Weekend pilots and flying schools want a small open drone that carries a light camera, survives beginners and can be mended on a kitchen table. The product is a quadcopter with its four rotors in an X, flown by a 2.4 GHz radio and set up over micro USB. We already make parts for model flyers and can pay for tooling where volume earns it. We will sell propellers, motors and arms singly as well, so a pilot must be able to change any of them with hand tools and no soldering, and motors and propellers must keep the trade's usual faces.

It flies outdoors in dry weather, from 0 to 40 °C, off grass and dusty ground. We expect to sell 20,000 a year. Customers bring their own battery pack and carry the craft in a case they already own.

| Item | Target or limit |
|---|---|
| Distance between opposite motors | 450 mm |
| Payload, strapped on | 0.25 kg |
| Mass with pack, without payload | at most 1.05 kg |
| Full thrust, with payload | at least 1.8 times the weight |
| Hover without payload, on 80% of the pack | at least 8 minutes |
| Pack | 11.1 V, 2,500 mAh, 39 × 106 × 25 mm, 210 g, XT60 plug |
| Power drawn, at 11.1 V | at most 540 W |
| Carrying case, propellers off | 400 × 400 × 110 mm inside |
| Motor mounting | four M3 screws in a cross, 16 and 19 mm apart |
| Propeller seat | 8 mm, 3 mm deep, flats 6.6 mm apart, M4 shaft end |
| Factory cost without pack | at most 100 dollars |

---

**What must be lifted, and with how much current**

1. **Thrust of 6 N a rotor.** At the limits the craft weighs (1.05 + 0.25) × 9.81 = 12.8 N. Times 1.8, shared by four, that is 5.7 N, so I design for 6 N. The power limit allows 540 / 11.1 / 4 = 12.2 A a motor, so each speed controller holds its motor to 12 A.

2. **Ten-inch propellers.** The motor axes stand 450 / √2 = 318 mm apart, which leaves 64 mm between 254 mm discs. I estimate 10 A in hover at 8 N of lift, still to be tested. Hover power grows with lift to the power 1.5, so 1.05 kg takes 14.6 A, and 2.0 Ah lasts 8.2 minutes. Eight-inch propellers need 10/8 of that power and last 6.6 minutes, so they lose. Twelve-inch ones leave only 13 mm between discs and need 1.2 times the torque for the same thrust, hence a larger motor.

3. **Direct drive.** Each propeller sits on an outer-rotor motor wound for 920 rpm/V. That gives 60 / (2π × 920) = 0.0104 N·m an ampere: 0.09 N·m at 9 A without end and 0.12 N·m at 12 A for a minute. A fast geared motor would be lighter, but adds gears and bearings to 80,000 drives a year, in dust. The payload stands 71.5 mm behind the centre, which puts 55% of the weight on the rear pair, 3.2 N each. That takes about 0.12 × 3.2 / 6 = 0.064 N·m, within the steady rating.

**A frame as deep as the battery**

4. **Pack between two plates, 37 mm apart.** Pack, rubber pad and strap take 30 mm; the rest is for leads. A pack slung underneath, with the same ground clearance and plate spacing, would raise the craft from 96.5 to 121.5 mm, too tall for the case. Folding arms aren't needed, as the rigid frame is 358 mm square.

5. **The plates carry the arms' bending.** A thrust of 6 N at 225 mm, over screws at radius 55.5 mm, makes 1.02 N·m. Across 37 mm that is 28 N pulling on the lower plate and pushing on the upper. The frame is stiff only with both fitted.

6. **One moulding for arm, motor seat and leg.** Carbon tubes with clamps and separate legs would be stiffer, but mean more pieces and more fitting. At 80,000 arms a year a mould serves the cost aim better. The material is PA6-GF30. Where the arch at the root ends, 84 mm out, the moment is 6 × 141 = 846 N·mm. The two side rails, 2.9 × 7 mm each, see about 18 MPa even if the lattice's spine carries nothing, against some 110 MPa at break when moist; fatigue is to be tested. Brass inserts take the frame screws, since these will be undone.

7. **The lower plate is also the power board.** A separate distribution board and its wiring would cost more. FR4, 1.6 mm thick, carries plus on one face and minus on the other, with solder pads beside the pack. The upper plate is the same laminate.

**Thrust that pulls the bell off its motor**

8. **A clip under the lower bearing.** The propeller pulls the 4 mm shaft upward. An E-clip and a brass washer pass this into the lower of two 4 × 9 × 4 mm bearings, then into a shoulder of the aluminium base, four screws and the arm. The lower bearing is flush with the base's foot, so the clip slides on from the side before the motor is mounted.

9. **Magnetic parts.** The stator has 34 sheets of 0.35 mm electrical steel and twelve coils. Fourteen magnets in a steel ring run 0.25 mm from it. Thinner sheets would make less heat, but need more strokes for each stack.

10. **Flats drive the propeller.** The nut only clamps, so one right-handed nut serves both directions.

**Heat, wires and a quiet place for the sensors**

11. **Speed controllers under the arms.** Stacked in the middle they would sit in still air and crowd the pack. Here each heat spreader lies 98 to 132 mm from the centre, and the propeller's disc begins at 225 − 127 = 98 mm. Motor leads end in 3.5 mm bullets, so a motor changes without solder; exchanging two leads reverses it.

12. **Flight controller on foam at the centre of the upper plate.** Its ABS case is 30 × 40 mm. Receiver and 5 V regulator sit on the front tab, with two aerials square to each other; the rear tab takes the payload.

**Making**

- Arms, propellers and controller case: injection moulded. The arm needs draft and one slide, for the leg's windows.
- Plates and circuit boards: routed, and all but the upper plate etched.
- Stator sheets: stamped, and pegged together in the die.
- Motor bases, bell caps and rotor rings: turned. Bases and caps are then milled; rings are broached.
- Shafts: cold headed, hardened and ground.
- Propeller washers: turned. Heat spreaders: blanked. Pads and tapes: die-cut.
- Bearings, magnets, wire, screws, inserts, connectors, ties, receiver and regulator: bought.

**Assembly and repair**

1. Press the bearings into the base; coat, wind and bond the stack.
2. Bond ring, cap and magnets, press in the shaft, balance the bell, lower it in and fit washer and clip.
3. Set the inserts, screw the motor to its arm, tie the speed controller beneath and plug it in.
4. Equip the lower plate, thread the strap, screw on the arms and solder the supply leads.
5. Fit the upper plate and flight controller, then slide in the pack.
6. Join the battery plug to check directions, part it, fit balanced propellers, and join it again last.

To change an arm, unplug the leads, lift the upper plate and free the leads taped under it, undo the arm and its motor, free the signal lead taped to the arm and cut three ties. The root is open below, so the arm lifts off the supply leads and the controller stays soldered.

**Check against the brief**

| Target | Verdict |
|---|---|
| 450 mm between motors | met, 2 × 225 = 450 mm |
| 0.25 kg payload | met on the rear tab, with 3.2 N needed of 5.9 N at each rear rotor, but it must come off to change the pack, which slides out over that tab; only 14 mm is free under the craft |
| Mass | met by estimate, 930 g; to be weighed |
| Thrust | at a calculated 5.9 N a rotor, 23.6 / 11.6 = 2.03 times the weight, about 1.85 at the rear rotors, for a minute at a time; to be tested, also on a low pack, whose voltage at 48 A has first to be worked out |
| Hover | about 10 minutes at 930 g; to be tested |
| Pack | met, 25 + 4 + 1.2 = 30.2 mm high with pad and strap, of 37 mm; XT60 plug |
| Power | 4 × 12 × 11.1 = 533 W, plus about 2 W for electronics; to be tested, as a current limit set 1% high uses up the margin, so it must be calibrated or set lower by its tolerance |
| Case | met, 358 × 358 × 96.5 mm |
| Motor and propeller faces | met: four M3 screws, 16 and 19 mm apart; seat 8 mm, 3 mm deep, flats 6.6 mm apart; M4 shaft end |
| Repair without solder | met for propeller, motor and arm; an arm takes 22 screws, and a speed controller needs soldering |
| Radio and USB | provided, for USB plugs up to 7 mm thick; to be tested |
| Survives beginners | to be tested in crashes |
| Dry weather, dust, 0 to 40 °C | shielded bearings, open motors; to be tested |
| Cost | not costed, which must be done before release; served by the moulded arm, the lower plate as power board and direct drive |

Weak spots that stay open:

- I estimate the arm's first twisting mode at 60 to 75 Hz, while hover at 8 N of lift is near 4,700 / 60 = 78 Hz, and the rotors pass through that range as they spin up. Balanced rotors and the controller's foam must cope, and the balancing station is still to be set up. The mode has to be measured on a moulded arm; if it disturbs the sensors, the lattice must be changed to move the mode well away from hover speed, as slight stiffening would only bring it nearer.
- No fuse lies between pack and motors; pulling the plug is the isolator. The buyer must still be asked whether the main lead should have one.
- The XT60 plug bears 48 A only for the minutes a pack lasts; if it proves too hot at 40 °C, the current limit must come down.
- The case moulds still have open points: shut-off angle, the tray's gate and sharp inside corners, all to be settled before the moulds are cut.

design.py (build123d, millimetres) builds the pieces and their assembly, and ends with product, the parts list, where each made piece names the folder of its shop programs. Its other words: bodies: what moves as one, the first standing still; joins: how the copies of a body hold; joints: a tree, each at 0 in the pose drawn; flexible: thin and springy; order: each copy with the way it comes from, and how far; show: about six seconds of the product at work; in_place: wound, tied or threaded where it sits; yearly: how many are made in a year; spec: the ratings, loads, sizes and flows of such a product; drives: what moves each axis; tools: tool points with their payload; balances: it walks, flies, swims or balances; harnesses: wires and cables with their ends, holds and runs, cut to length. Part 1 of 2:

FILE: design.py
"""A 450 mm X quadcopter: four lattice arms between two plates, four outrunners, ten-inch propellers. Forward is +y."""
import functools
import math

from build123d import *


# Frame. An arm's own x runs outward from the middle of the craft, and its z up from the floor.
MOTOR_R = 225
ARM_ANGLES = (45, 135, 225, 315)
ROTORS = ("front right", "front left", "rear left", "rear right")
ARM_TOP, ARM_DEPTH, PLATE_GAP, PLATE_T = 54, 7, 37, 1.6
ARM_UNDER, DECK, ROOF = ARM_TOP - ARM_DEPTH, ARM_TOP - PLATE_GAP, ARM_TOP + PLATE_T
DRAFT, ARM_EDGE = 1, 0.6
ROOT_OUTLINE = [(32, 12), (49, 12.5), (51.5, 15.5), (60, 15.5)]
RAIL_OUTSIDE = [ROOT_OUTLINE[-1], (130, 12.7), (220, 18.7)]
RAIL_INSIDE = [(60, 12.4), (130, 10), (220, 16)]
ROOT_T, ROOT_SKIN, ROOT_WINDOW = 4.6, 3, (45.5, 12, 11)  # window: place, length, width
POST_BACK, POST_FRONT, POST_INSIDE = 51, 59.5, 7
ARCH_END, BRACKET_TIP, BRACKET_FOOT, BRACKET_INSIDE = 84, 39.5, 35, 9.6
LATTICE_START, LATTICE_END_R, RIB, RIB_CORNER = 67, 19.2, 2, 1
RIB_FOOT, RIB_FOOT_T = 5, 2.8  # the ribs stand on flanges
DIAMONDS = [(71.5, 91), (102.5, 119.5), (130.5, 148), (158.5, 177.5)]  # where the diagonals leave the spine
DIAMOND_FLAT, LAST_DIAGONAL = 1.8, (187.5, 201)
SEAT_R, SEAT_RIM = 20, 2.6
SEAT_FLOOR, MOUNT_HOLE, HEAD_WAY_D, CLIP_ROOM_D, CLIP_ROOM_H = 4, 3.3, 5.8, 9, 2.8
VENT_R, VENT_HALF_ANGLE, END_VENT_DEPTH, INNER_VENT_W = 8.5, 22, 2.5, 6
LEG_T, LEG_DRAFT, LEG_BACK, LEG_TOE, LEG_RAKE, LEG_STRUT = 7.5, 0.6, 207.5, 226, 18.5, 4.4
LEG_WINDOWS = [(4.4, 4.4, 19.5, 25), (24, 30.3, 44, 44)]  # sill inboard and outboard, lintel inboard and outboard
LEG_CORE = (224.5, 32, 3.4, 7.5)  # place, length, width, depth
LEG_PINS, LEG_PIN_D = [(210, 23), (230.6, 27.5)], 2.1  # core out the leg's two knots from below
OUTER_SCREWS = [(55.5, 11.2), (55.5, -11.2)]
INNER_SCREWS = [(36, 8), (36, -8)]
FRAME_HOLE, INSERT_KNURL_D, INSERT_BITE, INSERT_L = 2.7, 3.9, 0.4, 4  # M2.5 heat-set inserts, and their interference
INSERT_HOLE = INSERT_KNURL_D - INSERT_BITE
RELIEF_D, RELIEF_L = 2.8, 13  # beyond the shoulder that stops each insert, for the melt and the tip of the screw

# Plates
PLATE_CORNER_R, TOP_CORNER_HALF, TOP_WAIST = 61.7, 15.3, 48
TOP_WINDOW_Y, TOP_WINDOW = 26, (24, 18, 4)
TOP_SLOTS = [(23, 8, 27, 3), (38, 6, 28, 2.5)]  # x, width, length, corner
TAB_END, TAB_HALF, TAB_CHAMFER, RIGHT_EDGE, LEFT_EDGE = 90, 28, 5, 58, -60
BOTTOM_WINDOW, END_WINDOW_Y, SIDE_WINDOW_X = (32, 12, 3), 46, (-47, 42)
ARM_OPENING_R, ARM_OPENING = 50, (12.5, 9.5, 1.5)
SLOT_W, MIDDLE_SLOTS = 3, [(-9, 28), (0, 38), (9, 28)]  # x, length
STRAP_SLOT_L = 23  # one beside each flank of the battery
TAB_SLOT_AT, TAB_SLOT = (17, 70), (30, 3.5)
PAD, ARM_PADS, MAIN_PADS = 5.5, (39.5, 5.5), (37.5, 7.6)  # solder pads, all beside the battery: side; radius and half spacing
OUTLET_X, OUTLET_Y, SENSE_Y = 22.8, 61, 71  # pads of the fused outlet and of the voltage divider
RIM_IN, RIM_W = 1, 0.8  # the plated rims: from the edge to their middle, width

# Motor, a 2212 outrunner. Heights are from its mounting face.
BELL_D, BASE_FOOT_D, BASE_CONE_H, BASE_H, BASE_FLOOR, DISH_D = 28, 24, 6, 6.8, 4.2, 23
MOUNT_CROSS, MOUNT_TURN = (16, 19), 50  # standard M3 cross, turned so that the screw heads pass the leg
MOUNT_HOLES = [(MOUNT_CROSS[k % 2] / 2 * math.cos(math.radians(MOUNT_TURN + 90 * k)),
                MOUNT_CROSS[k % 2] / 2 * math.sin(math.radians(MOUNT_TURN + 90 * k))) for k in range(4)]
LEAD_NOTCH_W, LEAD_NOTCH_Z, LEAD_NOTCH_R, BASE_VENT_R, BASE_VENT_D = 7.6, 2.4, 7.2, 9.2, 2.5
BEARING_BORE, BEARING_D, BEARING_W, BEARING_INNER, BEARING_OUTER = 4, 9, 4, 5.6, 6  # 684 ZZ
TUBE_D, TUBE_FLAT, TUBE_BORE, SHOULDER_D = 11.2, 5.35, 7.6, 12.4  # the flat clocks the stator to the notch for its leads
BEARING_SEAT = BEARING_D - 0.01  # a light press
STATOR_D, TEETH, SHEETS, SHEET_T, STACK_Z = 22, 12, 34, 0.35, 7.6
YOKE_D, TOOTH_W, TOOTH_TIP, SLOT_MOUTH = 13.6, 1.9, 0.8, 1.4
STACK_TOP = STACK_Z + SHEETS * SHEET_T
PEG_R, PEG_D, PEG_H, PEG_PRESS, PEG_ANGLES = 6.6, 0.6, 0.15, 0.02, (45, 165, 285)  # half-sheared pegs interlock the sheets
PEGS = [(PEG_R * math.cos(math.radians(angle)), PEG_R * math.sin(math.radians(angle))) for angle in PEG_ANGLES]
COAT_T = 0.15  # epoxy between the stack and its coils
COIL_ROWS, COIL_END, LEAD_R = [(7, 0.7), (9.7, 1.3)], 1.5, 10  # radius and build at both ends of a coil
POLES, AIR_GAP, MAGNET_W, RING_BORE, RING_LIP_D = 14, 0.25, 4.2, 25.2, 26.5
MAGNET_H, RIB_BORE, GROOVE_W = 12, 24.4, 4.26  # each magnet lies in a groove between two ribs of the ring
RING_Z, SEAM_Z, RING_TOP = 7.3, 18, 19.5
BOND, STACK_PLAY = 0.04, 0.08  # play on the diameter of bonded seats, turned and punched
CAP_TOP, CAP_TOP_D, CAP_RIM_Z = 24, 23, 20.4
CAP_UNDER, CAP_ROOM_D, REBATE_Z = 22, 22.8, STACK_Z + MAGNET_H  # the magnets stop on the rebate
CAP_VENTS, CAP_VENT_W, CAP_VENT_R, CAP_VENT_Z, CAP_VENT_CORNER = 6, 6.4, 7.4, 20.7, 2.1
BOSS_D, BOSS_TOP, SEAT_TOP, COLLAR_D, LEAD_IN = 11, 28, 30.7, 5.5, 0.3
PROP_SEAT_D, PROP_SEAT_FLATS, PROP_SEAT_H = 8, 6.6, 3  # the usual 8 mm seat with flats
SHAFT_D, SHAFT_END, SHAFT_TOP, THREAD_Z, THREAD_PITCH, PRESS = 4, -2.2, 42.5, 34.5, 0.7, 0.03
JOURNAL_D = SHAFT_D - 0.01  # ground h6: it slips through both bearings by hand, and the E-clip keeps it
CLIP_GROOVE_D, CLIP_GROOVE_W, CLIP_T, CLIP_D, SHIM_T = 3.2, 0.65, 0.6, 7, 0.5  # DIN 6799; the shim is picked for 0.1 of end play at most
CLIP_Z = -SHIM_T - CLIP_T  # the lower bearing is flush with the foot, so the clip slides on in the open below it

# Propeller, 10 x 7 inches with narrow blades. Heights are from the hub's underside.
HUB_D, HUB_H = 13, 7
HUB_BORE, HUB_PLAY = 4.02, 0.2  # the bore, cored and then reamed, centres it; the seat only drives
BLADE = [(4, -4.3, 5.2, 9.6, 22, 3.2), (20, -5, 7.3, 18, 28, 2.6), (127, -4.8, 8, 9.7, 7, 1.3)]  # radius, nose x and z, chord, angle, thickness
FOIL_TOP = [(0.7, 0.5), (0.35, 0.7), (0.1, 0.5)]  # shares of chord and thickness
FOIL_UNDER = [(0.1, -0.3), (0.35, -0.3), (0.7, -0.24)]
TRAILING_EDGE = 0.8  # thick enough to fill
BLADE_TURN = (2, 0, 2, 0)
WASHER_D, WASHER_BORE, WASHER_T, WASHER_EDGE = 14, 4.1, 1.8, 1.4
HUB_Z = ARM_TOP + BOSS_TOP

# Flight controller
CASE_W, CASE_L, CASE_H, CASE_WALL, CASE_PLAY, TAPE_T = 30, 40, 9.6, 1.2, 0.15, 1
FC_W, FC_L, FC_T, FC_Z = 26, 36, 1, 3.9
FC_SCREWS, FC_HOLE = [(9.6, 8.2), (2.8, -14.6)], 2.4
CASE_SCREW_D, CASE_SCREW_Z, CASE_PILOT, CASE_HOLE, CASE_RECESS = 1.7, 2.4, 1.35, 2, 3.8
FC_RESTS = [(-10, 11), (-10, -16), (1, 16), (1, 0), (11, 16), (11, -16)]
SERVO_X, SERVO_YS = -2.5, (13.2, 4.4, -4.4, -13.2)  # three-pin 2.54 mm headers
PORT_XS = (2.75, 9.6)  # JST SH sockets for supply and receiver
USB_X, USB_W, USB_L = -8.3, 8.8, 7  # room for the micro USB socket under the board
ALARM_WINDOW = 20  # in the left sill, for the two lamps and the sounder
CASE_Z = ROOF + TAPE_T

# Speed controllers, battery, receiver and regulator
ESC_TAIL, ESC_NOSE, ESC_W, ESC_T, ESC_R, SLEEVE_T = -42, 28, 17, 1.2, 111, 0.4
SOCKET_D, SOCKET_L, SOCKET_PITCH, SOCKET_X, BULLET_D = 4.5, 8, 5.4, 23.2, 3.5  # 3.5 mm bullets
ESC_H = ESC_T + SOCKET_D + 2 * SLEEVE_T
TRANSISTOR_H, GAP_PAD_T, GAP_PAD_SQUEEZE = 1.1, 2, 0.1
SPREADER, SPREADER_X, SPREADER_T = (34, ESC_W), 4, 1.5  # clear of the capacitor bank and the live sockets
GAP_PAD_Z = ESC_T + TRANSISTOR_H - GAP_PAD_SQUEEZE
TIE_W, TIE_T, LEADS_D = 2.5, 1, 4
LEAD_TIE_R = sum(DIAMONDS[-1]) / 2
TIE_RS = [(a[1] + b[0]) / 2 for a, b in zip(DIAMONDS, DIAMONDS[1:3])]
BATTERY, BATTERY_BEVEL = (39, 106, 25), 1.8
GRIP_PAD = (36, 78, 4)  # solid rubber; the battery passes 1.5 above the tallest solder joint
BATTERY_Z = DECK + GRIP_PAD[2]
STRAP_W, STRAP_T, STRAP_LAP = 20, 1.2, 24
RECEIVER, RECEIVER_AT, REGULATOR, REGULATOR_AT = (22, 13, 6), (0, 82), (22, 13, 6), (-2, 64.5)
UNIT_TAPE = (20, 12, TAPE_T)
AERIAL_ROOT, AERIAL_L = (21, 86), 36


def polar(r, angle):
    return r * math.cos(math.radians(angle)), r * math.sin(math.radians(angle))


def both_sides(points):
    """A closed outline from its half on +y."""
    return [(x, -y) for x, y in points] + points[::-1]


def section(points):
    """A turned piece's half section from (diameter, height) corners."""
    with BuildSketch(Plane.XZ) as half:
        Polygon(*[(d / 2, z) for d, z in points], align=None)
    return half.sketch


def level(z, sketch):
    return Pos(0, 0, z) * sketch


def rail_half(rail, x):
    return Edge.make_three_point_arc(*rail).find_intersection_points(Axis((x, 0, 0), (0, 1, 0)))[0].Y


def between_rails(rail):
    with BuildSketch() as plan:
        with BuildLine():
            ThreePointArc(*rail)
            ThreePointArc(*[(x, -y) for x, y in rail])
            for x, y in (rail[0], rail[-1]):
                Line((x, y), (x, -y))
        make_face()
    return plan.sketch


def arm_plan():
    with BuildSketch() as plan:
        Polygon(*both_sides(ROOT_OUTLINE), align=None)
        fillet(plan.vertices().group_by(Axis.X)[0], 4)
        add(between_rails(RAIL_OUTSIDE))
        with Locations((MOTOR_R, 0)):
            Circle(SEAT_R)
        fillet([v for v in plan.vertices() if ROOT_OUTLINE[1][0] - 1 < v.X < ROOT_OUTLINE[2][0] + 1 or MOTOR_R - SEAT_R < v.X < MOTOR_R], 2.5)
        fillet([v for v in plan.vertices() if abs(v.X - RAIL_OUTSIDE[0][0]) < 0.01], 40)
    return plan.sketch


def lattice_windows(rib=RIB, ledge=0):
    diagonals = [LAST_DIAGONAL]
    for start, end in DIAMONDS:
        diagonals += [(start, (start + end - DIAMOND_FLAT) / 2), (end, (start + end + DIAMOND_FLAT) / 2)]
    with BuildSketch() as windows:
        add(between_rails([(x, y - ledge) for x, y in RAIL_INSIDE]))
        with Locations((LATTICE_START + ledge, rib / 2)):
            Rectangle(MOTOR_R, SEAT_R, align=Align.MIN, mode=Mode.INTERSECT)
        with Locations((MOTOR_R, 0)):
            Circle(LATTICE_END_R + ledge, mode=Mode.SUBTRACT)
        for spine, rail in diagonals:
            y = rail_half(RAIL_INSIDE, rail)
            with Locations(((spine + rail) / 2, y / 2)):
                Rectangle(2 * y, rib, rotation=math.degrees(math.atan2(y, rail - spine)), mode=Mode.SUBTRACT)
        fillet(windows.vertices(), RIB_CORNER)
        mirror(about=Plane.XZ)
    return windows.sketch


def seat_vent(angle):
    with BuildSketch() as vent:
        Polygon((0, 0), polar(2 * SEAT_R, -VENT_HALF_ANGLE), polar(2 * SEAT_R, VENT_HALF_ANGLE), align=None, rotation=90)
        Circle(SEAT_R - SEAT_RIM - 0.3, mode=Mode.INTERSECT)
        Rectangle(2 * SEAT_R, 2 * VENT_R, mode=Mode.SUBTRACT)
        fillet(vent.vertices(), 1.5)
    return Pos(MOTOR_R, 0) * Rot(0, 0, angle - 90) * vent.sketch


def leg_front(z):
    return LEG_TOE + z * math.tan(math.radians(LEG_RAKE))


def leg_half(z):
    return LEG_T / 2 - (ARM_TOP - SEAT_FLOOR - z) * math.tan(math.radians(LEG_DRAFT))


def leg_windows(reach):
    """What the mould's slide forms: both windows, widening toward +y."""
    back, strut = LEG_BACK + LEG_STRUT, LEG_STRUT / math.cos(math.radians(LEG_RAKE))
    with BuildPart() as windows:
        with BuildSketch(Plane.XZ.offset(-reach)):
            for a, b, c, d in LEG_WINDOWS:
                Polygon((back, a), (leg_front(b) - strut, b), (leg_front(d) - strut, d), (back, c), align=None)
            fillet(vertices(), 2.4)
            offset(amount=reach * math.tan(math.radians(DRAFT)))
        extrude(amount=reach + LEG_T, taper=DRAFT)
    return windows.part


def leg():
    top = ARM_TOP - SEAT_FLOOR + 0.5
    with BuildPart() as blade:
        with BuildSketch(Plane.XZ):
            Polygon((LEG_BACK + 0.5, 0), (LEG_TOE, 0), (leg_front(top), top), (LEG_BACK - 0.3, top), align=None)
            fillet(vertices().group_by(Axis.Y)[0], 4)
        extrude(amount=LEG_T, both=True)
        with BuildSketch(Plane.YZ):
            Polygon((-leg_half(-1), -1), (leg_half(-1), -1), (leg_half(top), top), (-leg_half(top), top), align=None)
        extrude(amount=2 * MOTOR_R, mode=Mode.INTERSECT)
        fillet([edge for face in blade.faces().sort_by(SortBy.AREA)[-2:] for edge in face.edges().sort_by(Axis.Z)[:-1]], ARM_EDGE)
        add(leg_windows(LEG_T), mode=Mode.SUBTRACT)
        with Locations(*[(MOTOR_R + x, y, top / 2) for x, y in MOUNT_HOLES]):
            Cone(HEAD_WAY_D / 2 + top * math.tan(math.radians(LEG_DRAFT)), HEAD_WAY_D / 2, top, mode=Mode.SUBTRACT)  # way for the screw heads
        for x, z in LEG_PINS:
            with Locations((x, 0, z / 2)):
                Cone(LEG_PIN_D / 2, LEG_PIN_D / 2 - z * math.tan(math.radians(LEG_DRAFT)), z, mode=Mode.SUBTRACT)
    return blade.part


def cored(sketch, top, depth, angle=DRAFT):
    """A body that hangs from the sketch at height top and widens downward by the draft."""
    with BuildPart() as core:
        for face in sketch.faces():
            with BuildPart() as prism:
                extrude(level(top, face), amount=depth, dir=(0, 0, -1))
                draft(prism.faces().filter_by(Plane.XY, reverse=True), Plane.XY.offset(top), angle)
    return core.part


def insert_hole():
    """From its mouth along +z: a lead-in as wide as the knurl, the narrower seat that the knurl melts into, a shoulder and the relief."""
    end, tip = INSERT_L + RELIEF_L, RELIEF_D - 2 * RELIEF_L * math.tan(math.radians(DRAFT))
    with BuildPart() as hole:
        revolve(section([(0, 0), (INSERT_KNURL_D, 0), (INSERT_HOLE, INSERT_BITE), (INSERT_HOLE, INSERT_L), (RELIEF_D, INSERT_L), (tip, end), (0, end)]), Axis.Z)
    return hole.part


@functools.cache
def make_arm():
    root_under, hole = ARM_TOP - ROOT_T, insert_hole()
    with BuildSketch() as bay:  # under the lattice, between the arches
        add(between_rails(RAIL_INSIDE))
        Rectangle(2 * ARCH_END + 4, 2 * SEAT_R, mode=Mode.INTERSECT)
    with BuildSketch() as passage:  # between the posts and their brackets
        Polygon(*both_sides([(30, BRACKET_INSIDE), (POST_BACK - 0.3, BRACKET_INSIDE), (POST_BACK - 0.3, POST_INSIDE), (62, POST_INSIDE)]), align=None)
    with BuildSketch() as neck:
        with Locations(((RAIL_INSIDE[0][0] + LATTICE_START - RIB) / 2, 0)):
            RectangleRounded(4.6, 23, 1)
    with BuildSketch() as dish:
        with Locations((MOTOR_R, 0)):
            Circle(SEAT_R - SEAT_RIM)
            with Locations((SEAT_RIM + 3, 0)):
                Rectangle(2 * SEAT_R, 2 * SEAT_R, mode=Mode.INTERSECT)
    with BuildPart() as arm:
        add(cored(arm_plan(), ARM_TOP, PLATE_GAP, -DRAFT))
        fillet(arm.faces().sort_by(Axis.Z)[-1].edges(), ARM_EDGE)
        with BuildSketch(Plane.XZ):  # the arch outside the posts and the bracket inside them
            with Locations((ARCH_END, DECK - 2)):
                Ellipse(ARCH_END - POST_FRONT, ARM_UNDER - DECK + 2)
                Rectangle(MOTOR_R, ARM_UNDER - DECK + 2, align=Align.MIN)
            with BuildLine():
                post = Polyline((BRACKET_TIP, root_under), (0, root_under), (0, DECK - 2), (POST_BACK + 0.4, DECK - 2), (POST_BACK, BRACKET_FOOT))
                Spline(post @ 1, post @ 0, tangents=(post % 1, post % 0))
            make_face()
        extrude(amount=2 * SEAT_R, both=True, mode=Mode.SUBTRACT)
        add(cored(bay.sketch, ARM_UNDER, PLATE_GAP), mode=Mode.SUBTRACT)
        add(cored(passage.sketch, root_under, PLATE_GAP), mode=Mode.SUBTRACT)
        add(cored(neck.sketch, ARM_TOP - ROOT_SKIN, ARM_DEPTH), mode=Mode.SUBTRACT)
        add(cored(dish.sketch, ARM_TOP - SEAT_FLOOR, ARM_DEPTH), mode=Mode.SUBTRACT)
        with BuildSketch(mode=Mode.PRIVATE) as openings:
            add([seat_vent(90), seat_vent(-90)])
            with Locations((ROOT_WINDOW[0], 0)):
                RectangleRounded(*ROOT_WINDOW[1:], 2)
        add(cored(openings.sketch, ARM_TOP + 0.5, ARM_DEPTH + 1), mode=Mode.SUBTRACT)
        add(cored(lattice_windows(), ARM_TOP, ARM_DEPTH - RIB_FOOT_T, -DRAFT), mode=Mode.SUBTRACT)
        extrude(level(ARM_UNDER + RIB_FOOT_T, lattice_windows(RIB_FOOT, 0.3)), amount=RIB_FOOT_T + 0.5, dir=(0, 0, -1), mode=Mode.SUBTRACT)
        add(leg())
        extrude(level(ARM_TOP, seat_vent(0)), amount=-END_VENT_DEPTH, mode=Mode.SUBTRACT)
        with BuildSketch(Plane((MOTOR_R, 0, ARM_TOP), x_dir=(1, 0, 0), z_dir=(0, 0, -1))):  # room for the shaft's end and its clip
            Circle(CLIP_ROOM_D / 2)
        extrude(amount=CLIP_ROOM_H, taper=DRAFT, mode=Mode.SUBTRACT)
        with BuildSketch(Plane.XY.offset(ARM_TOP)):
            with Locations((MOTOR_R - VENT_R, 0)):
                RectangleRounded(SEAT_R - SEAT_RIM - VENT_R - 0.3, INNER_VENT_W, 1.5, align=(Align.MAX, Align.CENTER))
        extrude(amount=-END_VENT_DEPTH, mode=Mode.SUBTRACT)
        with BuildSketch(mode=Mode.PRIVATE) as trough:  # cores out the top of the leg
            with Locations((LEG_CORE[0], 0)):
                SlotOverall(*LEG_CORE[1:3])
        add(cored(trough.sketch, ARM_TOP, LEG_CORE[3], -DRAFT), mode=Mode.SUBTRACT)
        with Locations(*[(MOTOR_R + x, y, ARM_TOP) for x, y in MOUNT_HOLES]):
            Hole(MOUNT_HOLE / 2, SEAT_FLOOR)
        with Locations(*[Location((x, y, ARM_TOP), (180, 0, 0)) for x, y in OUTER_SCREWS + INNER_SCREWS], *[(x, y, DECK) for x, y in OUTER_SCREWS]):
            add(hole, mode=Mode.SUBTRACT)
    return arm.part


def top_plate_plan():
    corner = Vector(PLATE_CORNER_R, TOP_CORNER_HALF)
    with BuildSketch() as plan:
        with BuildLine():
            for angle in ARM_ANGLES:
                first, last, beyond = (Vector(corner.X, side * corner.Y).rotate(Axis.Z, turn) for side, turn in ((-1, angle), (1, angle), (-1, angle + 90)))
                Line(first, last)
                ThreePointArc(last, polar(TOP_WAIST, angle + 45), beyond)
        make_face()
        fillet(plan.vertices(), 2)
        with Locations((0, TOP_WINDOW_Y), (0, -TOP_WINDOW_Y)):
            RectangleRounded(*TOP_WINDOW, mode=Mode.SUBTRACT)
        for x, *size in TOP_SLOTS:
            with Locations((x, 0), (-x, 0)):
                RectangleRounded(*size, mode=Mode.SUBTRACT)
    return plan.sketch


def bottom_plate_plan():
    diagonal = PLATE_CORNER_R * math.sqrt(2)
    half = [(LEFT_EDGE, diagonal + LEFT_EDGE), (-TAB_HALF, diagonal - TAB_HALF), (-TAB_HALF, TAB_END - TAB_CHAMFER), (TAB_CHAMFER - TAB_HALF, TAB_END),
            (TAB_HALF - TAB_CHAMFER, TAB_END), (TAB_HALF, TAB_END - TAB_CHAMFER), (TAB_HALF, diagonal - TAB_HALF), (RIGHT_EDGE, diagonal - RIGHT_EDGE)]
    with BuildSketch() as plan:
        Polygon(*both_sides(half), align=None)
        for (x, y), radius in zip(half, (26, 8, 2, 2, 2, 2, 8, 6)):
            fillet([v for v in plan.vertices() if math.dist((v.X, abs(v.Y)), (x, y)) < 0.01], radius)
        with Locations((0, END_WINDOW_Y), (0, -END_WINDOW_Y)):
            RectangleRounded(*BOTTOM_WINDOW, mode=Mode.SUBTRACT)
        with Locations(*[(x, 0) for x in SIDE_WINDOW_X]):
            RectangleRounded(*BOTTOM_WINDOW, rotation=90, mode=Mode.SUBTRACT)
        with PolarLocations(ARM_OPENING_R, 4, ARM_ANGLES[0]):
            RectangleRounded(*ARM_OPENING, mode=Mode.SUBTRACT)
        for x, length in MIDDLE_SLOTS:
            with Locations((x, 0)):
                SlotOverall(length, SLOT_W, rotation=90, mode=Mode.SUBTRACT)
        with GridLocations(BATTERY[0] + SLOT_W, 0, 2, 1):
            SlotOverall(STRAP_SLOT_L, SLOT_W, rotation=90, mode=Mode.SUBTRACT)
        with GridLocations(2 * TAB_SLOT_AT[0], 2 * TAB_SLOT_AT[1], 2, 2):
            SlotOverall(*TAB_SLOT, rotation=90, mode=Mode.SUBTRACT)
    return plan.sketch


def on_arms(points):
    """Points of one arm, on all four."""
    return [tuple(Vector(p).rotate(Axis.Z, angle))[:2] for angle in ARM_ANGLES for p in points]


def drilled_board(plan, thickness, holes=(), d=FRAME_HOLE):
    with BuildPart() as board:
        extrude(plan, amount=thickness)
        for hole in holes:
            with Locations(hole):
                Hole(d / 2)
    return board.part


def make_top_plate():
    return drilled_board(top_plate_plan(), PLATE_T, on_arms(OUTER_SCREWS + INNER_SCREWS))


def make_bottom_plate():
    return drilled_board(bottom_plate_plan(), PLATE_T, on_arms(OUTER_SCREWS))


def blade_plane(row, hand):
    """The plane of one section of the blade on -y: x from the nose along the chord, y toward the suction side."""
    radius, x, z, _, angle, _ = row
    along, drop = polar(1, angle)
    return Plane((hand * x, -radius, z), x_dir=(hand * along, 0, -drop), z_dir=(0, -hand, 0))


def propeller(hand):
    """hand 1 lifts when it turns clockwise, seen from above; -1 is its mirror image."""
    with BuildPart() as blade:
        for row in BLADE:
            chord, thick = row[3], row[5]
            with BuildSketch(blade_plane(row, hand)):
                with BuildLine():
                    foil = Spline((chord, TRAILING_EDGE / 2), *[(u * chord, v * thick) for u, v in FOIL_TOP + [(0, 0)] + FOIL_UNDER], (chord, -TRAILING_EDGE / 2))
                    Line(foil @ 1, foil @ 0)
                make_face()
        loft(ruled=True)
    with BuildPart() as prop:
        revolve(section([(0, 0), (HUB_D - 0.15, 0), (HUB_D, HUB_H / 2), (HUB_D - 0.15, HUB_H), (0, HUB_H)]), Axis.Z)
        with PolarLocations(0, 2):
            add(blade.part)
        Hole(HUB_BORE / 2)
        with BuildSketch():
            Circle(PROP_SEAT_D / 2)
            Rectangle(PROP_SEAT_D, PROP_SEAT_FLATS, mode=Mode.INTERSECT)
        extrude(amount=PROP_SEAT_H, mode=Mode.SUBTRACT)
        chamfer(prop.faces().filter_by(Plane.XY).sort_by(Axis.Z)[0].inner_wires()[0].edges(), 0.4)
    return prop.part


def make_propeller_cw():
    return propeller(1)


def make_propeller_ccw():
    return propeller(-1)


def make_propeller_washer():
    with BuildPart() as washer:
        Cylinder(WASHER_D / 2, WASHER_T, align=(Align.CENTER, Align.CENTER, Align.MIN))
        fillet(washer.edges().sort_by(Axis.Z)[-1], WASHER_EDGE)
        Hole(WASHER_BORE / 2)
    return washer.part


def make_motor_base():
    tube, low, high = TUBE_D - STACK_PLAY, BEARING_W, STACK_TOP - BEARING_W
    with BuildPart() as base:
        revolve(section([(BEARING_SEAT + 2 * LEAD_IN, 0), (BASE_FOOT_D, 0), (BELL_D, BASE_CONE_H), (BELL_D, BASE_H), (DISH_D, BASE_H), (DISH_D, BASE_FLOOR),
                         (SHOULDER_D, BASE_FLOOR), (SHOULDER_D, STACK_Z), (tube, STACK_Z), (tube, STACK_TOP - LEAD_IN), (tube - 2 * LEAD_IN, STACK_TOP),
                         (BEARING_SEAT + 2 * LEAD_IN, STACK_TOP), (BEARING_SEAT, STACK_TOP - LEAD_IN), (BEARING_SEAT, high), (TUBE_BORE, high),
                         (TUBE_BORE, low), (BEARING_SEAT, low), (BEARING_SEAT, LEAD_IN)]), Axis.Z)
        with BuildSketch(Plane.XY.offset(LEAD_NOTCH_Z)):  # way out for the three leads
            with Locations((-LEAD_NOTCH_R, 0)):
                RectangleRounded(BELL_D / 2, LEAD_NOTCH_W, CAP_VENT_CORNER, align=(Align.MAX, Align.CENTER))
        extrude(amount=BASE_H, mode=Mode.SUBTRACT)
        with Locations((TUBE_FLAT - STACK_PLAY / 2, 0, STACK_Z)):
            Box(TUBE_D, TUBE_D, STACK_TOP, align=(Align.MIN, Align.CENTER, Align.MIN), mode=Mode.SUBTRACT)
        with Locations(*MOUNT_HOLES):
            Hole(3 / 2, BASE_FLOOR)
        with Locations((0, BASE_VENT_R), (0, -BASE_VENT_R)):
            Hole(BASE_VENT_D / 2, BASE_FLOOR)
    return base.part


def lamination_slot(coat=0):
    """One winding slot, on +x, less the coat on its walls."""
    floor = YOKE_D / 2 + coat
    with BuildSketch() as slot:
        Polygon((0, 0), polar(STATOR_D, -180 / TEETH), polar(STATOR_D, 180 / TEETH), align=None)
        with Locations((floor, 0)):
            Rectangle(STATOR_D / 2 - TOOTH_TIP - coat - floor, STATOR_D, align=(Align.MIN, Align.CENTER), mode=Mode.INTERSECT)
        for side in (1, -1):
            Rectangle(3 * STATOR_D, TOOTH_W + 2 * coat, rotation=side * 180 / TEETH, mode=Mode.SUBTRACT)
        with Locations((STATOR_D / 2 - 0.5, 0)):
            Rectangle(2, SLOT_MOUTH - 2 * coat)
        fillet(slot.vertices(), 0.25 - coat)
    return slot.sketch


def stack_bore():
    with BuildSketch() as bore:
        Circle(TUBE_D / 2)
        with Locations((TUBE_FLAT, 0)):
            Rectangle(TUBE_D, TUBE_D, align=(Align.MIN, Align.CENTER), mode=Mode.SUBTRACT)
    return bore.sketch


def stack_plan(coat=0):
    slot = lamination_slot(coat)
    with BuildSketch() as plan:
        Circle(STATOR_D / 2)
        add(stack_bore(), mode=Mode.SUBTRACT)
        with PolarLocations(0, TEETH):
            add(slot, mode=Mode.SUBTRACT)
    return plan.sketch


def make_lamination():
    with BuildPart() as sheet:
        extrude(stack_plan(), amount=SHEET_T)
        for z, d, mode in ((SHEET_T, PEG_D + PEG_PRESS, Mode.ADD), (0, PEG_D, Mode.SUBTRACT)):
            with BuildSketch(Plane.XY.offset(z)):
                with Locations(*PEGS):
                    Circle(d / 2)
            extrude(amount=PEG_H, mode=mode)
    return sheet.part


def make_slot_insulation():
    """It lines the slots and covers both ends of the teeth; the bore, the hub and the pole faces are masked."""
    with BuildPart() as coat:
        extrude(level(STACK_Z - COAT_T, stack_plan(COAT_T)), amount=SHEETS * SHEET_T + 2 * COAT_T)
        extrude(level(STACK_Z, stack_plan()), amount=SHEETS * SHEET_T, mode=Mode.SUBTRACT)
        with BuildSketch():
            Circle(PEG_R)
            with Locations(*PEGS):
                Circle(PEG_D / 2 + PEG_PRESS)
        extrude(amount=CAP_UNDER, mode=Mode.SUBTRACT)
    return coat.part


def make_winding():
    """Twelve coils in three phases on the coated teeth, the crossovers under them, and the sleeved joints of the leads."""
    stack, tooth = SHEETS * SHEET_T, TOOTH_W + 2 * COAT_T
    with BuildPart() as coil:
        for radius, build in COIL_ROWS:
            with BuildSketch(Plane.YZ.offset(radius)):
                with Locations((0, STACK_Z + stack / 2)):
                    RectangleRounded(tooth + 2 * build, stack + 2 * COIL_END, COIL_END)
        loft()
        with Locations((0, 0, STACK_Z + stack / 2)):
            Box(STATOR_D, tooth, stack + 2 * COAT_T, mode=Mode.SUBTRACT)
    with BuildPart() as winding:
        under = STACK_Z - COIL_END
        revolve(section([(15, under - 0.4), (18, under - 0.4), (18, under + 0.4), (15, under + 0.4)]), Axis.Z)
        with PolarLocations(0, TEETH, 180 / TEETH):
            add(coil.part)
        with Locations((-LEAD_R, 0, under - 0.2)):
            Box(2, 6, 2.6, align=(Align.MIN, Align.CENTER, Align.MAX))
    return winding.part


def make_rotor_ring():
    lip = RING_LIP_D - BOND
    with BuildPart() as ring:
        revolve(section([(RIB_BORE + 2 * LEAD_IN, RING_Z), (BELL_D, RING_Z), (BELL_D, SEAM_Z), (lip, SEAM_Z), (lip, RING_TOP - LEAD_IN),
                         (lip - LEAD_IN, RING_TOP), (RIB_BORE, RING_TOP), (RIB_BORE, RING_Z + LEAD_IN)]), Axis.Z)
        with BuildSketch():
            with PolarLocations(RING_BORE / 2, POLES, 90):
                Rectangle(2, GROOVE_W)
            Circle(RING_BORE / 2, mode=Mode.INTERSECT)
        extrude(amount=RING_TOP, mode=Mode.SUBTRACT)
    return ring.part


def make_magnet():
    with BuildPart() as magnet:
        with BuildSketch(Plane.XY.offset(STACK_Z)):
            Circle(RING_BORE / 2 - BOND / 2)
            Circle(STATOR_D / 2 + AIR_GAP, mode=Mode.SUBTRACT)
            Rectangle(MAGNET_W, BELL_D, align=(Align.CENTER, Align.MIN), mode=Mode.INTERSECT)
        extrude(amount=MAGNET_H)
    return magnet.part


def make_bell_cap():
    seat, bore = PROP_SEAT_D - HUB_PLAY, SHAFT_D - PRESS
    with BuildPart() as cap:
        revolve(section([(bore, CAP_UNDER + LEAD_IN), (bore + 2 * LEAD_IN, CAP_UNDER), (CAP_ROOM_D, CAP_UNDER), (CAP_ROOM_D, REBATE_Z),
                         (RING_LIP_D, REBATE_Z), (RING_LIP_D, SEAM_Z), (BELL_D, SEAM_Z), (BELL_D, CAP_RIM_Z), (CAP_TOP_D, CAP_TOP),
                         (BOSS_D, CAP_TOP), (BOSS_D, BOSS_TOP), (seat, BOSS_TOP), (seat, SEAT_TOP - LEAD_IN), (seat - 2 * LEAD_IN, SEAT_TOP), (bore, SEAT_TOP)]), Axis.Z)
        with BuildSketch(Plane.XY.offset(CAP_VENT_Z)):
            with PolarLocations(CAP_VENT_R, CAP_VENTS, ARM_ANGLES[0]):
                RectangleRounded(BELL_D / 2, CAP_VENT_W, CAP_VENT_CORNER, align=(Align.MIN, Align.CENTER))
        extrude(amount=CAP_TOP - CAP_VENT_Z, mode=Mode.SUBTRACT)
        with BuildSketch(Plane.XY.offset(BOSS_TOP)):  # the flats that drive the propeller
            with PolarLocations((PROP_SEAT_FLATS - HUB_PLAY) / 2, 2, 90):
                Rectangle(BOSS_D, BOSS_D, align=(Align.MIN, Align.CENTER))
        extrude(amount=PROP_SEAT_H, mode=Mode.SUBTRACT)
    return cap.part


def make_motor_shaft():
    with BuildPart() as shaft:
        revolve(section([(0, SHAFT_END), (SHAFT_D - 2 * LEAD_IN, SHAFT_END), (JOURNAL_D, SHAFT_END + LEAD_IN), (JOURNAL_D, CLIP_Z), (CLIP_GROOVE_D, CLIP_Z),
                         (CLIP_GROOVE_D, CLIP_Z + CLIP_GROOVE_W), (JOURNAL_D, CLIP_Z + CLIP_GROOVE_W), (JOURNAL_D, STACK_TOP), (COLLAR_D, STACK_TOP),
                         (COLLAR_D, CAP_UNDER), (SHAFT_D, CAP_UNDER), (SHAFT_D, SHAFT_TOP - 0.5), (SHAFT_D - 1, SHAFT_TOP), (0, SHAFT_TOP)]), Axis.Z)
    return shaft.part


def flight_board_plan():
    with BuildSketch() as plan:
        RectangleRounded(FC_W, FC_L, 1)
    return plan.sketch


def make_flight_board():
    return drilled_board(flight_board_plan(), FC_T, FC_SCREWS, FC_HOLE)


def case_ports(play):
    """The openings for the servo plugs on the left and the small sockets in front, in plan."""
    with BuildSketch() as ports:
        with Locations((-CASE_W / 2, 0)):
            Rectangle(4, 2 * SERVO_YS[0] + 9 - 2 * play)
        with Locations((sum(PORT_XS) / 2, CASE_L / 2)):
            Rectangle(PORT_XS[1] - PORT_XS[0] + 6 - 2 * play, 4)
    return ports.sketch


def cover_notches():
    """The ports and the lower notch for the USB plug, all open to the cover's rim."""
    with BuildPart() as notches:
        extrude(case_ports(0), amount=CASE_H - CASE_WALL - 0.3, taper=DRAFT)
        with BuildSketch():
            with Locations((USB_X, CASE_L / 2)):
                Rectangle(USB_W, 4)
        extrude(amount=FC_Z + 0.5, taper=DRAFT)
    return notches.part


def make_controller_cover():
    ceiling, board_top = CASE_H - CASE_WALL, FC_Z + FC_T
    with BuildPart() as cover:
        with BuildSketch():
            RectangleRounded(CASE_W, CASE_L, 1)
        extrude(amount=CASE_H, taper=DRAFT)
        fillet(cover.faces().sort_by(Axis.Z)[-1].edges(), 0.5)
        with BuildSketch():
            RectangleRounded(CASE_W - 2 * CASE_WALL, CASE_L - 2 * CASE_WALL, 0.6)
        extrude(amount=ceiling, taper=DRAFT, mode=Mode.SUBTRACT)
        add(cover_notches(), mode=Mode.SUBTRACT)
        with BuildSketch(Plane((0, 0, ceiling), x_dir=(1, 0, 0), z_dir=(0, 0, -1))):
            with Locations(*[(x, -y) for x, y in FC_SCREWS]):
                Circle(2)
        extrude(amount=ceiling - board_top, taper=DRAFT)
        with Locations(*[(x, y, board_top) for x, y in FC_SCREWS]):
            Cylinder(CASE_PILOT / 2, 2 * (ceiling + 0.3 - board_top), mode=Mode.SUBTRACT)
    return cover.part


def make_controller_tray():
    with BuildSketch() as sills:  # they close the cover's openings under the plugs
        add(case_ports(2 * CASE_PLAY))
        Rectangle(CASE_W, CASE_L, mode=Mode.INTERSECT)
    with BuildPart() as tray:
        with BuildSketch():
            RectangleRounded(CASE_W - 2 * (CASE_WALL + CASE_PLAY), CASE_L - 2 * (CASE_WALL + CASE_PLAY), 0.6)
        extrude(amount=CASE_WALL, taper=DRAFT)
        extrude(sills.sketch, amount=FC_Z - 0.2, taper=DRAFT)
        with Locations((-CASE_W / 2, 0, CASE_WALL)):
            Box(6, ALARM_WINDOW, FC_Z, align=(Align.CENTER, Align.CENTER, Align.MIN), mode=Mode.SUBTRACT)
        with BuildSketch():
            with Locations((USB_X, CASE_L / 2)):
                RectangleRounded(USB_W, 2 * USB_L, 0.6)
        extrude(amount=CASE_WALL, mode=Mode.SUBTRACT)
        with BuildSketch():
            with Locations(*FC_SCREWS):
                Circle(3.1)
            with Locations(*FC_RESTS):
                Rectangle(2.4, 1.2)
        extrude(amount=FC_Z, taper=DRAFT)
        with Locations(*FC_SCREWS):
            Cylinder(CASE_RECESS / 2, 2 * CASE_SCREW_Z, mode=Mode.SUBTRACT)
            Hole(CASE_HOLE / 2)
    return tray.part


def speed_board_plan():
    with BuildSketch() as plan:
        with Locations((ESC_TAIL, 0)):
            RectangleRounded(ESC_NOSE - ESC_TAIL, ESC_W, 1, align=(Align.MIN, Align.CENTER))
    return plan.sketch


def make_speed_board():
    return drilled_board(speed_board_plan(), ESC_T)


def flat_blank(width, length, thickness):
    with BuildPart() as pad:
        with BuildSketch():
            RectangleRounded(width, length, 2)
        extrude(amount=thickness)
    return pad.part


def make_controller_tape():
    return flat_blank(CASE_W - 2, 2 * TOP_WINDOW_Y - TOP_WINDOW[1] - 1, TAPE_T)


def make_unit_tape():
    return flat_blank(*UNIT_TAPE)


def make_grip_pad():
    return flat_blank(*GRIP_PAD)


def make_heat_spreader():
    return flat_blank(*SPREADER, SPREADER_T)


def make_gap_pad():
    return flat_blank(*SPREADER, GAP_PAD_T)


# Bought parts

def make_ring(bore, outside, width):
    with BuildPart() as ring:
        revolve(section([(bore, 0), (outside, 0), (outside, width), (bore, width)]), Axis.Z)
    return ring.part


def make_insert():
    return make_ring(2.5, INSERT_HOLE, -INSERT_L)


def make_socket_screw(d, length, head_d, head_h, key, crown):
    with BuildPart() as screw:
        revolve(section([(0, -length), (d - 0.6, -length), (d, 0.3 - length), (d, 0), (head_d, 0), (head_d, head_h), (0, head_h)]), Axis.Z)
        fillet(screw.edges().filter_by(GeomType.CIRCLE).sort_by(Axis.Z)[-1], crown)
        with BuildSketch(Plane.XY.offset(head_h)):
            RegularPolygon(key / 2, 6, major_radius=False)
        extrude(amount=-0.55 * head_h, mode=Mode.SUBTRACT)
    return screw.part


def make_case_screw():
    with BuildPart() as screw:
        revolve(section([(0, -6), (0.3, -6), (CASE_SCREW_D, -4.6), (CASE_SCREW_D, 0), (3.2, 0), (3.2, 0.8), (2.2, 1.4), (0, 1.4)]), Axis.Z)
        with Locations((0, 0, 1.4)):
            Box(1.7, 0.4, 1.4, mode=Mode.SUBTRACT)
            Box(0.4, 1.7, 1.4, mode=Mode.SUBTRACT)
    return screw.part


def make_lock_nut():
    with BuildPart() as nut:
        with BuildSketch():
            RegularPolygon(3.5, 6, major_radius=False)
        extrude(amount=5)
        revolve(section([(4, 0), (6.9, 0), (8.3, 0.5), (8.3, 2.7), (6.9, 3.2), (6.6, 3.2), (6.6, 4.5), (5.6, 5), (4, 5)]), Axis.Z, mode=Mode.INTERSECT)
    return nut.part


def make_e_clip():
    with BuildPart() as clip:
        with BuildSketch():
            Circle(CLIP_D / 2)
            Circle(CLIP_GROOVE_D / 2, mode=Mode.SUBTRACT)
            Rectangle(CLIP_D, 2.7, align=(Align.MIN, Align.CENTER), mode=Mode.SUBTRACT)
        extrude(amount=CLIP_T)
    return clip.part


def make_bullet_socket():
    with BuildPart() as socket:
        revolve(section([(0, 0), (SOCKET_D, 0), (SOCKET_D, SOCKET_L), (BULLET_D, SOCKET_L), (BULLET_D, 1), (0, 1)]), Axis.Z)
    return socket.part


def make_sleeve():
    """Shrunk tight on the board and the heat spreader; it covers the sockets up to their mouths."""
    with BuildPart() as sleeve:
        with BuildSketch(Plane.YZ.offset(ESC_TAIL)):
            RectangleRounded(ESC_W + 2 * SLEEVE_T, ESC_H, SLEEVE_T)
            Rectangle(ESC_W - 0.2, ESC_H - 2 * SLEEVE_T, mode=Mode.SUBTRACT)
        extrude(amount=SOCKET_X + SOCKET_L - ESC_TAIL)
    return sleeve.part


def make_cable_tie(width, depth, rise):
    """Round what hangs under the arm and, through two lattice windows, over the spine."""
    height, shoulder = depth + ARM_DEPTH, rise - ARM_DEPTH
    with BuildPart() as tie:
        with BuildSketch(Plane.YZ):
            with BuildSketch(mode=Mode.PRIVATE) as inside:
                Polygon((-width / 2, -height), (width / 2, -height), (width / 2, shoulder), (RIB / 2 + 0.3, 0), (-RIB / 2 - 0.3, 0), (-width / 2, shoulder), align=None)
            offset(inside.sketch, amount=TIE_T)
            add(inside.sketch, mode=Mode.SUBTRACT)
        extrude(amount=TIE_W / 2, both=True)
        with Locations((0, 0, -height - 1.8)):
            Box(4.7, 5, 3.6)
    return tie.part


def make_block(size, edge):
    with BuildPart() as block:
        Box(*size, align=(Align.CENTER, Align.CENTER, Align.MIN))
        fillet(block.edges(), edge)
    return block.part


def make_battery():
    with BuildPart() as pack:
        Box(*BATTERY, align=(Align.CENTER, Align.CENTER, Align.MIN))
        chamfer(pack.edges().filter_by(Axis.X).group_by(Axis.Z)[-1], BATTERY_BEVEL)
        fillet(pack.edges(), 0.8)
    return pack.part


def make_strap():
    """Over the battery, straight down its flanks through the plate, and across underneath. Its end laps on the right flank."""
    under = GRIP_PAD[2] + PLATE_T
    with BuildPart() as strap:
        with BuildSketch(Plane.XZ):
            with Locations((0, (BATTERY[2] - under) / 2)):
                RectangleRounded(BATTERY[0] + 2 * STRAP_T, BATTERY[2] + under + 2 * STRAP_T, STRAP_T)
                Rectangle(BATTERY[0], BATTERY[2] + under, mode=Mode.SUBTRACT)
            with Locations((BATTERY[0] / 2, 0)):
                Rectangle(2 * STRAP_T, STRAP_LAP, align=Align.MIN)
        extrude(amount=STRAP_W / 2, both=True)
    return strap.part

if __name__ == "__main__":
    arms = [Rot(0, 0, angle) for angle in ARM_ANGLES]
    motors = [place * Pos(MOTOR_R, 0, ARM_TOP) for place in arms]
    bells = [Pos(*polar(MOTOR_R, angle), ARM_TOP) * Rot(0, 0, turn) for angle, turn in zip(ARM_ANGLES, BLADE_TURN)]
    drivers = [place * Pos(ESC_R, 0, ARM_UNDER - SLEEVE_T) * Rot(180, 0, 0) for place in arms]
    bearings = [place * Pos(0, 0, z) for place in motors for z in (0, STACK_TOP - BEARING_W)]
    over = Rot(180, 0, 0)

    arm, base, lamination, coat, winding = make_arm(), make_motor_base(), make_lamination(), make_slot_insulation(), make_winding()
    cap, ring, magnet, shaft = make_bell_cap(), make_rotor_ring(), make_magnet(), make_motor_shaft()
    prop_cw, prop_ccw, washer, nut = make_propeller_cw(), make_propeller_ccw(), make_propeller_washer(), make_lock_nut()
    outer, inner = make_ring(BEARING_OUTER, BEARING_D, BEARING_W), make_ring(BEARING_BORE, BEARING_INNER, BEARING_W)
    shim, clip, insert = make_ring(SHAFT_D + 0.1, BEARING_INNER, SHIM_T), make_e_clip(), make_insert()
    frame_screw, motor_screw, case_screw = make_socket_screw(2.5, 6, 4.7, 1.4, 1.5, 1.2), make_socket_screw(3, 8, 5.5, 3, 2.5, 0.3), make_case_screw()
    speed_board, socket, gap_pad, spreader, sleeve = make_speed_board(), make_bullet_socket(), make_gap_pad(), make_heat_spreader(), make_sleeve()
    tie, lead_tie = make_cable_tie(ESC_W + 2 * SLEEVE_T, ESC_H, TIE_T), make_cable_tie(RIB_FOOT, LEADS_D, RIB_FOOT_T)
    unit_tape = make_unit_tape()

    assembly = Compound(children=[
        Pos(0, 0, DECK - PLATE_T) * make_bottom_plate(),  # Bottom plate-1
        Pos(0, 0, ARM_TOP) * make_top_plate(),  # Top plate-1
        *[place * arm for place in arms],  # Arm
        *[Pos(x, y, ARM_TOP) * insert for x, y in on_arms(OUTER_SCREWS + INNER_SCREWS)],  # Insert
        *[Pos(x, y, DECK) * over * insert for x, y in on_arms(OUTER_SCREWS)],  # Insert
        *[Pos(x, y, ROOF) * frame_screw for x, y in on_arms(OUTER_SCREWS + INNER_SCREWS)],  # Frame screw
        *[Pos(x, y, DECK - PLATE_T) * over * frame_screw for x, y in on_arms(OUTER_SCREWS)],  # Frame screw
        *[place * base for place in motors],  # Motor base
        *[place * Pos(x, y, -SEAT_FLOOR) * over * motor_screw for place in motors for x, y in MOUNT_HOLES],  # Motor screw
        *[place * Pos(0, 0, STACK_Z + k * SHEET_T) * lamination for place in motors for k in range(SHEETS)],  # Lamination
        *[place * coat for place in motors],  # Slot insulation
        *[place * winding for place in motors],  # Stator winding
        *[place * outer for place in bearings],  # Bearing outer ring
        *[place * inner for place in bearings],  # Bearing inner ring
        *[place * shaft for place in bells],  # Motor shaft
        *[place * cap for place in bells],  # Bell cap
        *[place * ring for place in bells],  # Rotor ring
        *[place * Rot(0, 0, 360 * k / POLES) * magnet for place in bells for k in range(POLES)],  # Rotor magnet
        *[place * Pos(0, 0, CLIP_Z + CLIP_T) * shim for place in bells],  # Thrust washer
        *[place * Pos(0, 0, CLIP_Z) * clip for place in motors],  # E clip
        *[place * Pos(0, 0, BOSS_TOP) * prop_cw for place in bells[1::2]],  # Propeller CW
        *[place * Pos(0, 0, BOSS_TOP) * prop_ccw for place in bells[0::2]],  # Propeller CCW
        *[place * Pos(0, 0, BOSS_TOP + HUB_H) * washer for place in bells],  # Propeller washer
        *[place * Pos(0, 0, BOSS_TOP + HUB_H + WASHER_T) * nut for place in bells],  # Propeller nut
        *[place * speed_board for place in drivers],  # Speed board
        *[place * Pos(SOCKET_X, k * SOCKET_PITCH, ESC_T + SOCKET_D / 2) * Rot(0, 90, 0) * socket for place in drivers for k in (-1, 0, 1)],  # Bullet socket
        *[place * Pos(SPREADER_X, 0, GAP_PAD_Z) * gap_pad for place in drivers],  # Gap pad
        *[place * Pos(SPREADER_X, 0, GAP_PAD_Z + GAP_PAD_T) * spreader for place in drivers],  # Heat spreader
        *[place * Pos(ESC_R, 0, ARM_UNDER - ESC_H / 2) * sleeve for place in arms],  # Shrink sleeve
        *[place * Pos(r, 0, ARM_TOP) * tie for place in arms for r in TIE_RS],  # Cable tie
        *[place * Pos(LEAD_TIE_R, 0, ARM_TOP) * lead_tie for place in arms],  # Lead tie
        Pos(0, 0, ROOF) * make_controller_tape(),  # Controller tape-1
        Pos(0, 0, CASE_Z) * make_controller_tray(),  # Controller tray-1
        Pos(0, 0, CASE_Z + FC_Z) * make_flight_board(),  # Flight board-1
        Pos(0, 0, CASE_Z) * make_controller_cover(),  # Controller cover-1
        *[Pos(x, y, CASE_Z + CASE_SCREW_Z) * over * case_screw for x, y in FC_SCREWS],  # Case screw
        Pos(0, 0, DECK) * make_grip_pad(),  # Grip pad-1
        Pos(0, 0, BATTERY_Z) * make_battery(),  # Battery-1
        Pos(0, 0, BATTERY_Z) * make_strap(),  # Battery strap-1
        *[Pos(x, y, DECK) * unit_tape for x, y in (RECEIVER_AT, REGULATOR_AT)],  # Unit tape
        Pos(*RECEIVER_AT, DECK + TAPE_T) * make_block(RECEIVER, 0.8),  # Receiver-1
        Pos(*REGULATOR_AT, DECK + TAPE_T) * make_block(REGULATOR, 1.5),  # Regulator-1
    ])


def copies(name, first, last=None):
    return [f"{name}-{k}" for k in range(first, (last or first) + 1)]


def share(name, n, each, after=0):
    """The copies that belong to arm n."""
    return copies(name, after + (n - 1) * each + 1, after + n * each)


def propeller_of(n):
    # Each rotor has the hand that lifts when it turns in the usual quad X order
    return f"Propeller {'CCW' if n % 2 else 'CW'}-{(n + 1) // 2}"


def rotor_body(n):
    single = ("Motor shaft", "Bell cap", "Rotor ring", "Thrust washer", "E clip", "Propeller washer", "Propeller nut")
    return [f"{name}-{n}" for name in single] + [propeller_of(n)] + share("Rotor magnet", n, POLES) + share("Bearing inner ring", n, 2)


def arm_joins(n):
    sheets = share("Lamination", n, SHEETS)
    return [*[[copy, f"Arm-{n}", "press"] for copy in share("Insert", n, 4) + share("Insert", n, 2, 16)],  # pressed in hot down to the shoulder
            *[[copy, f"Motor base-{n}", "press"] for copy in share("Bearing outer ring", n, 2)],
            *[[copy, f"Motor base-{n}", "glue"] for copy in sheets],
            *[[upper, lower, "glue"] for lower, upper in zip(sheets, sheets[1:])],  # pegged together in the die; the winding's varnish dip then bonds the whole stack
            [f"Slot insulation-{n}", sheets[-1], "glue"], [f"Stator winding-{n}", f"Slot insulation-{n}", "glue"],  # fused on; varnished
            [f"Motor shaft-{n}", f"Bell cap-{n}", "press"], [f"Rotor ring-{n}", f"Bell cap-{n}", "glue"],
            *[[copy, f"Rotor ring-{n}", "glue"] for copy in share("Rotor magnet", n, POLES)],
            *[[copy, f"Speed board-{n}", "solder"] for copy in share("Bullet socket", n, 3)],
            [f"Gap pad-{n}", f"Heat spreader-{n}", "glue"], [f"Lead tie-{n}", f"Arm-{n}", "tie"],
            *[[f"Shrink sleeve-{n}", f"{held}-{n}", "clamp"] for held in ("Speed board", "Heat spreader")],  # shrunk on by heat
            *[[copy, held, "tie"] for copy in share("Cable tie", n, 2) for held in (f"Arm-{n}", f"Shrink sleeve-{n}")]]


def put(names, way=(0, 0, 1), travel=30):
    return {"put": [names] if isinstance(names, str) else names, "from": list(way), "travel": travel}


def arm_steps(n):
    below, outward = (0, 0, -1), (*polar(1, ARM_ANGLES[n - 1]), 0)
    lower, upper = ([f"Bearing outer ring-{k}", f"Bearing inner ring-{k}"] for k in (2 * n - 1, 2 * n))
    return [{"group": f"stator {n}", "steps": [*[put(copy, travel=5) for copy in share("Lamination", n, SHEETS)],  # the die stacks them
                                              {"put": [f"Slot insulation-{n}"], "in_place": "poured"}, {"put": [f"Stator winding-{n}"], "in_place": "wound"}]},
            # Each bell is then balanced to G6.3 with a dab of epoxy, and each propeller by scraping a blade; neither is drawn
            {"group": f"bell {n}", "steps": [put(f"Rotor ring-{n}"), put(f"Bell cap-{n}"), put(share("Rotor magnet", n, POLES), below), put(f"Motor shaft-{n}", below, 45)]},
            {"group": f"motor {n}", "steps": [put(f"Motor base-{n}"), put(lower, below), put(upper), put(f"@stator {n}"), put(f"@bell {n}"),
                                             put(f"Thrust washer-{n}", below), {"put": [f"E clip-{n}"], "path": [[-CLIP_D * v for v in outward], [0, 0, -10]]}]},
            {"group": f"driver {n}", "steps": [put(f"Speed board-{n}"), put(share("Bullet socket", n, 3), below), put(f"Gap pad-{n}", below),
                                              put(f"Heat spreader-{n}", below), put(f"Shrink sleeve-{n}", outward, 70)]},
            {"group": f"arm {n}", "steps": [put(f"Arm-{n}"), put(share("Insert", n, 4)), put(share("Insert", n, 2, 16), below), put(f"@motor {n}"),
                                           put(share("Motor screw", n, 4), below, 65), put(f"@driver {n}", below, 50),
                                           {"put": [*share("Cable tie", n, 2), f"Lead tie-{n}"], "in_place": "tied"}]}]


def on_arm(n, r, side=0, z=0):
    """A point or direction of arm n in the craft's frame."""
    return [round(v, 2) for v in Vector(r, side, z).rotate(Axis.Z, ARM_ANGLES[n - 1])]


def arm_harnesses(n):
    inward, outward, across = on_arm(n, -1), on_arm(n, 1), on_arm(n, 0, 1)
    socket_z = ARM_UNDER - SLEEVE_T - ESC_T - SOCKET_D / 2
    # Net and socket of each motor lead. Like to like, a motor turns anticlockwise, seen from above; the clockwise ones have black and red exchanged.
    phases = [("PHA", 1), ("PHB", 2), ("PHC", 3)] if n % 2 else [("PHA>PHC", 3), ("PHB", 2), ("PHC>PHA", 1)]
    header, fore = THROTTLE_HEADERS[n - 1], 1 if n < 3 else -1
    slot = [-24, fore * min(abs(SERVO_YS[header - 1]), 9), ARM_TOP]
    beside_strap, crosses = fore * (STRAP_W / 2 + 4), n in (1, 4)  # the right arms' leads cross taped under the top plate
    roof = {"roof": {"by": "tape", "on": "Top plate-1", "at": [-3, beside_strap, ARM_TOP - 1], "along": [-1, 0, 0]}} if crosses else {}
    return [{"name": f"Motor {n}", "after": f"Cable tie-{2 * n}",
             "ends": {"motor": {"on": f"Stator winding-{n}", "by": "lead", "at": on_arm(n, MOTOR_R - LEAD_R, 0, ARM_TOP + 4.4), "out": inward, "row": across, "pitch": 2},
                      "esc": {"on": f"Bullet socket-{3 * n - 1}", "by": "bullet", "at": on_arm(n, ESC_R + SOCKET_X + SOCKET_L, 0, socket_z), "out": outward,
                              "row": on_arm(n, 0, -1), "pitch": SOCKET_PITCH, "keyed": "by wire colour"}},
             "holds": {"tie": {"by": f"Lead tie-{n}", "at": on_arm(n, LEAD_TIE_R, 0, ARM_UNDER - LEADS_D / 2), "along": inward}},
             "runs": [["motor", 60, on_arm(n, 206, 2, 58), on_arm(n, 200, 7, 51), on_arm(n, 192, 6, 43.5), "tie", 12, "esc"]],
             "wires": [[net, f"motor.{k}", f"esc.{pin}", f"AWG20 silicone {colour}", MOTOR_AMPS] for k, (net, pin), colour in zip((1, 2, 3), phases, ("black", "yellow", "red"))]},
            {"name": f"Supply {n}", "after": f"Frame screw-{16 + 2 * n}",
             "ends": {"esc": {"board": f"Speed board-{n}", "ref": "J1", "out": on_arm(n, -1, 0, -0.35), "after": f"Speed board-{n}"},
                      "plate": {"board": "Bottom plate-1", "ref": f"J{n}", "out": on_arm(n, 1, 0, 0.6)}},
             "runs": [["plate", 43, on_arm(n, 54, 0, 30), "esc"]],
             "wires": [["VBAT>VIN", "plate.1", "esc.1", "AWG18 silicone red", MOTOR_AMPS], ["GND", "plate.2", "esc.2", "AWG18 silicone black", MOTOR_AMPS]]},
            {"name": f"Throttle {n}", "after": "@controller",
             "ends": {"esc": {"board": f"Speed board-{n}", "ref": "J2", "out": on_arm(n, -1, 0, -0.1), "after": f"Speed board-{n}"},
                      "fc": {"board": "Flight board-1", "ref": f"J{header}", "keyed": "numbered sleeves"}},
             "holds": {"root": {"by": "tape", "on": f"Arm-{n}", "at": on_arm(n, 36, 0, ARM_TOP - ROOT_T - 1), "along": inward}, **roof},
             "runs": [["esc", 37, "root", *([33, "roof", 38, [-18, slot[1], 51]] if crosses else [36, [-19, beside_strap, 49]]), slot, "fc"]],
             "wires": [[f"PWM{header}>PWM", "fc.1", "esc.1", "AWG26 white", 0.01], ["GND", "fc.3", "esc.2", "AWG26 black", 0.01]]}]
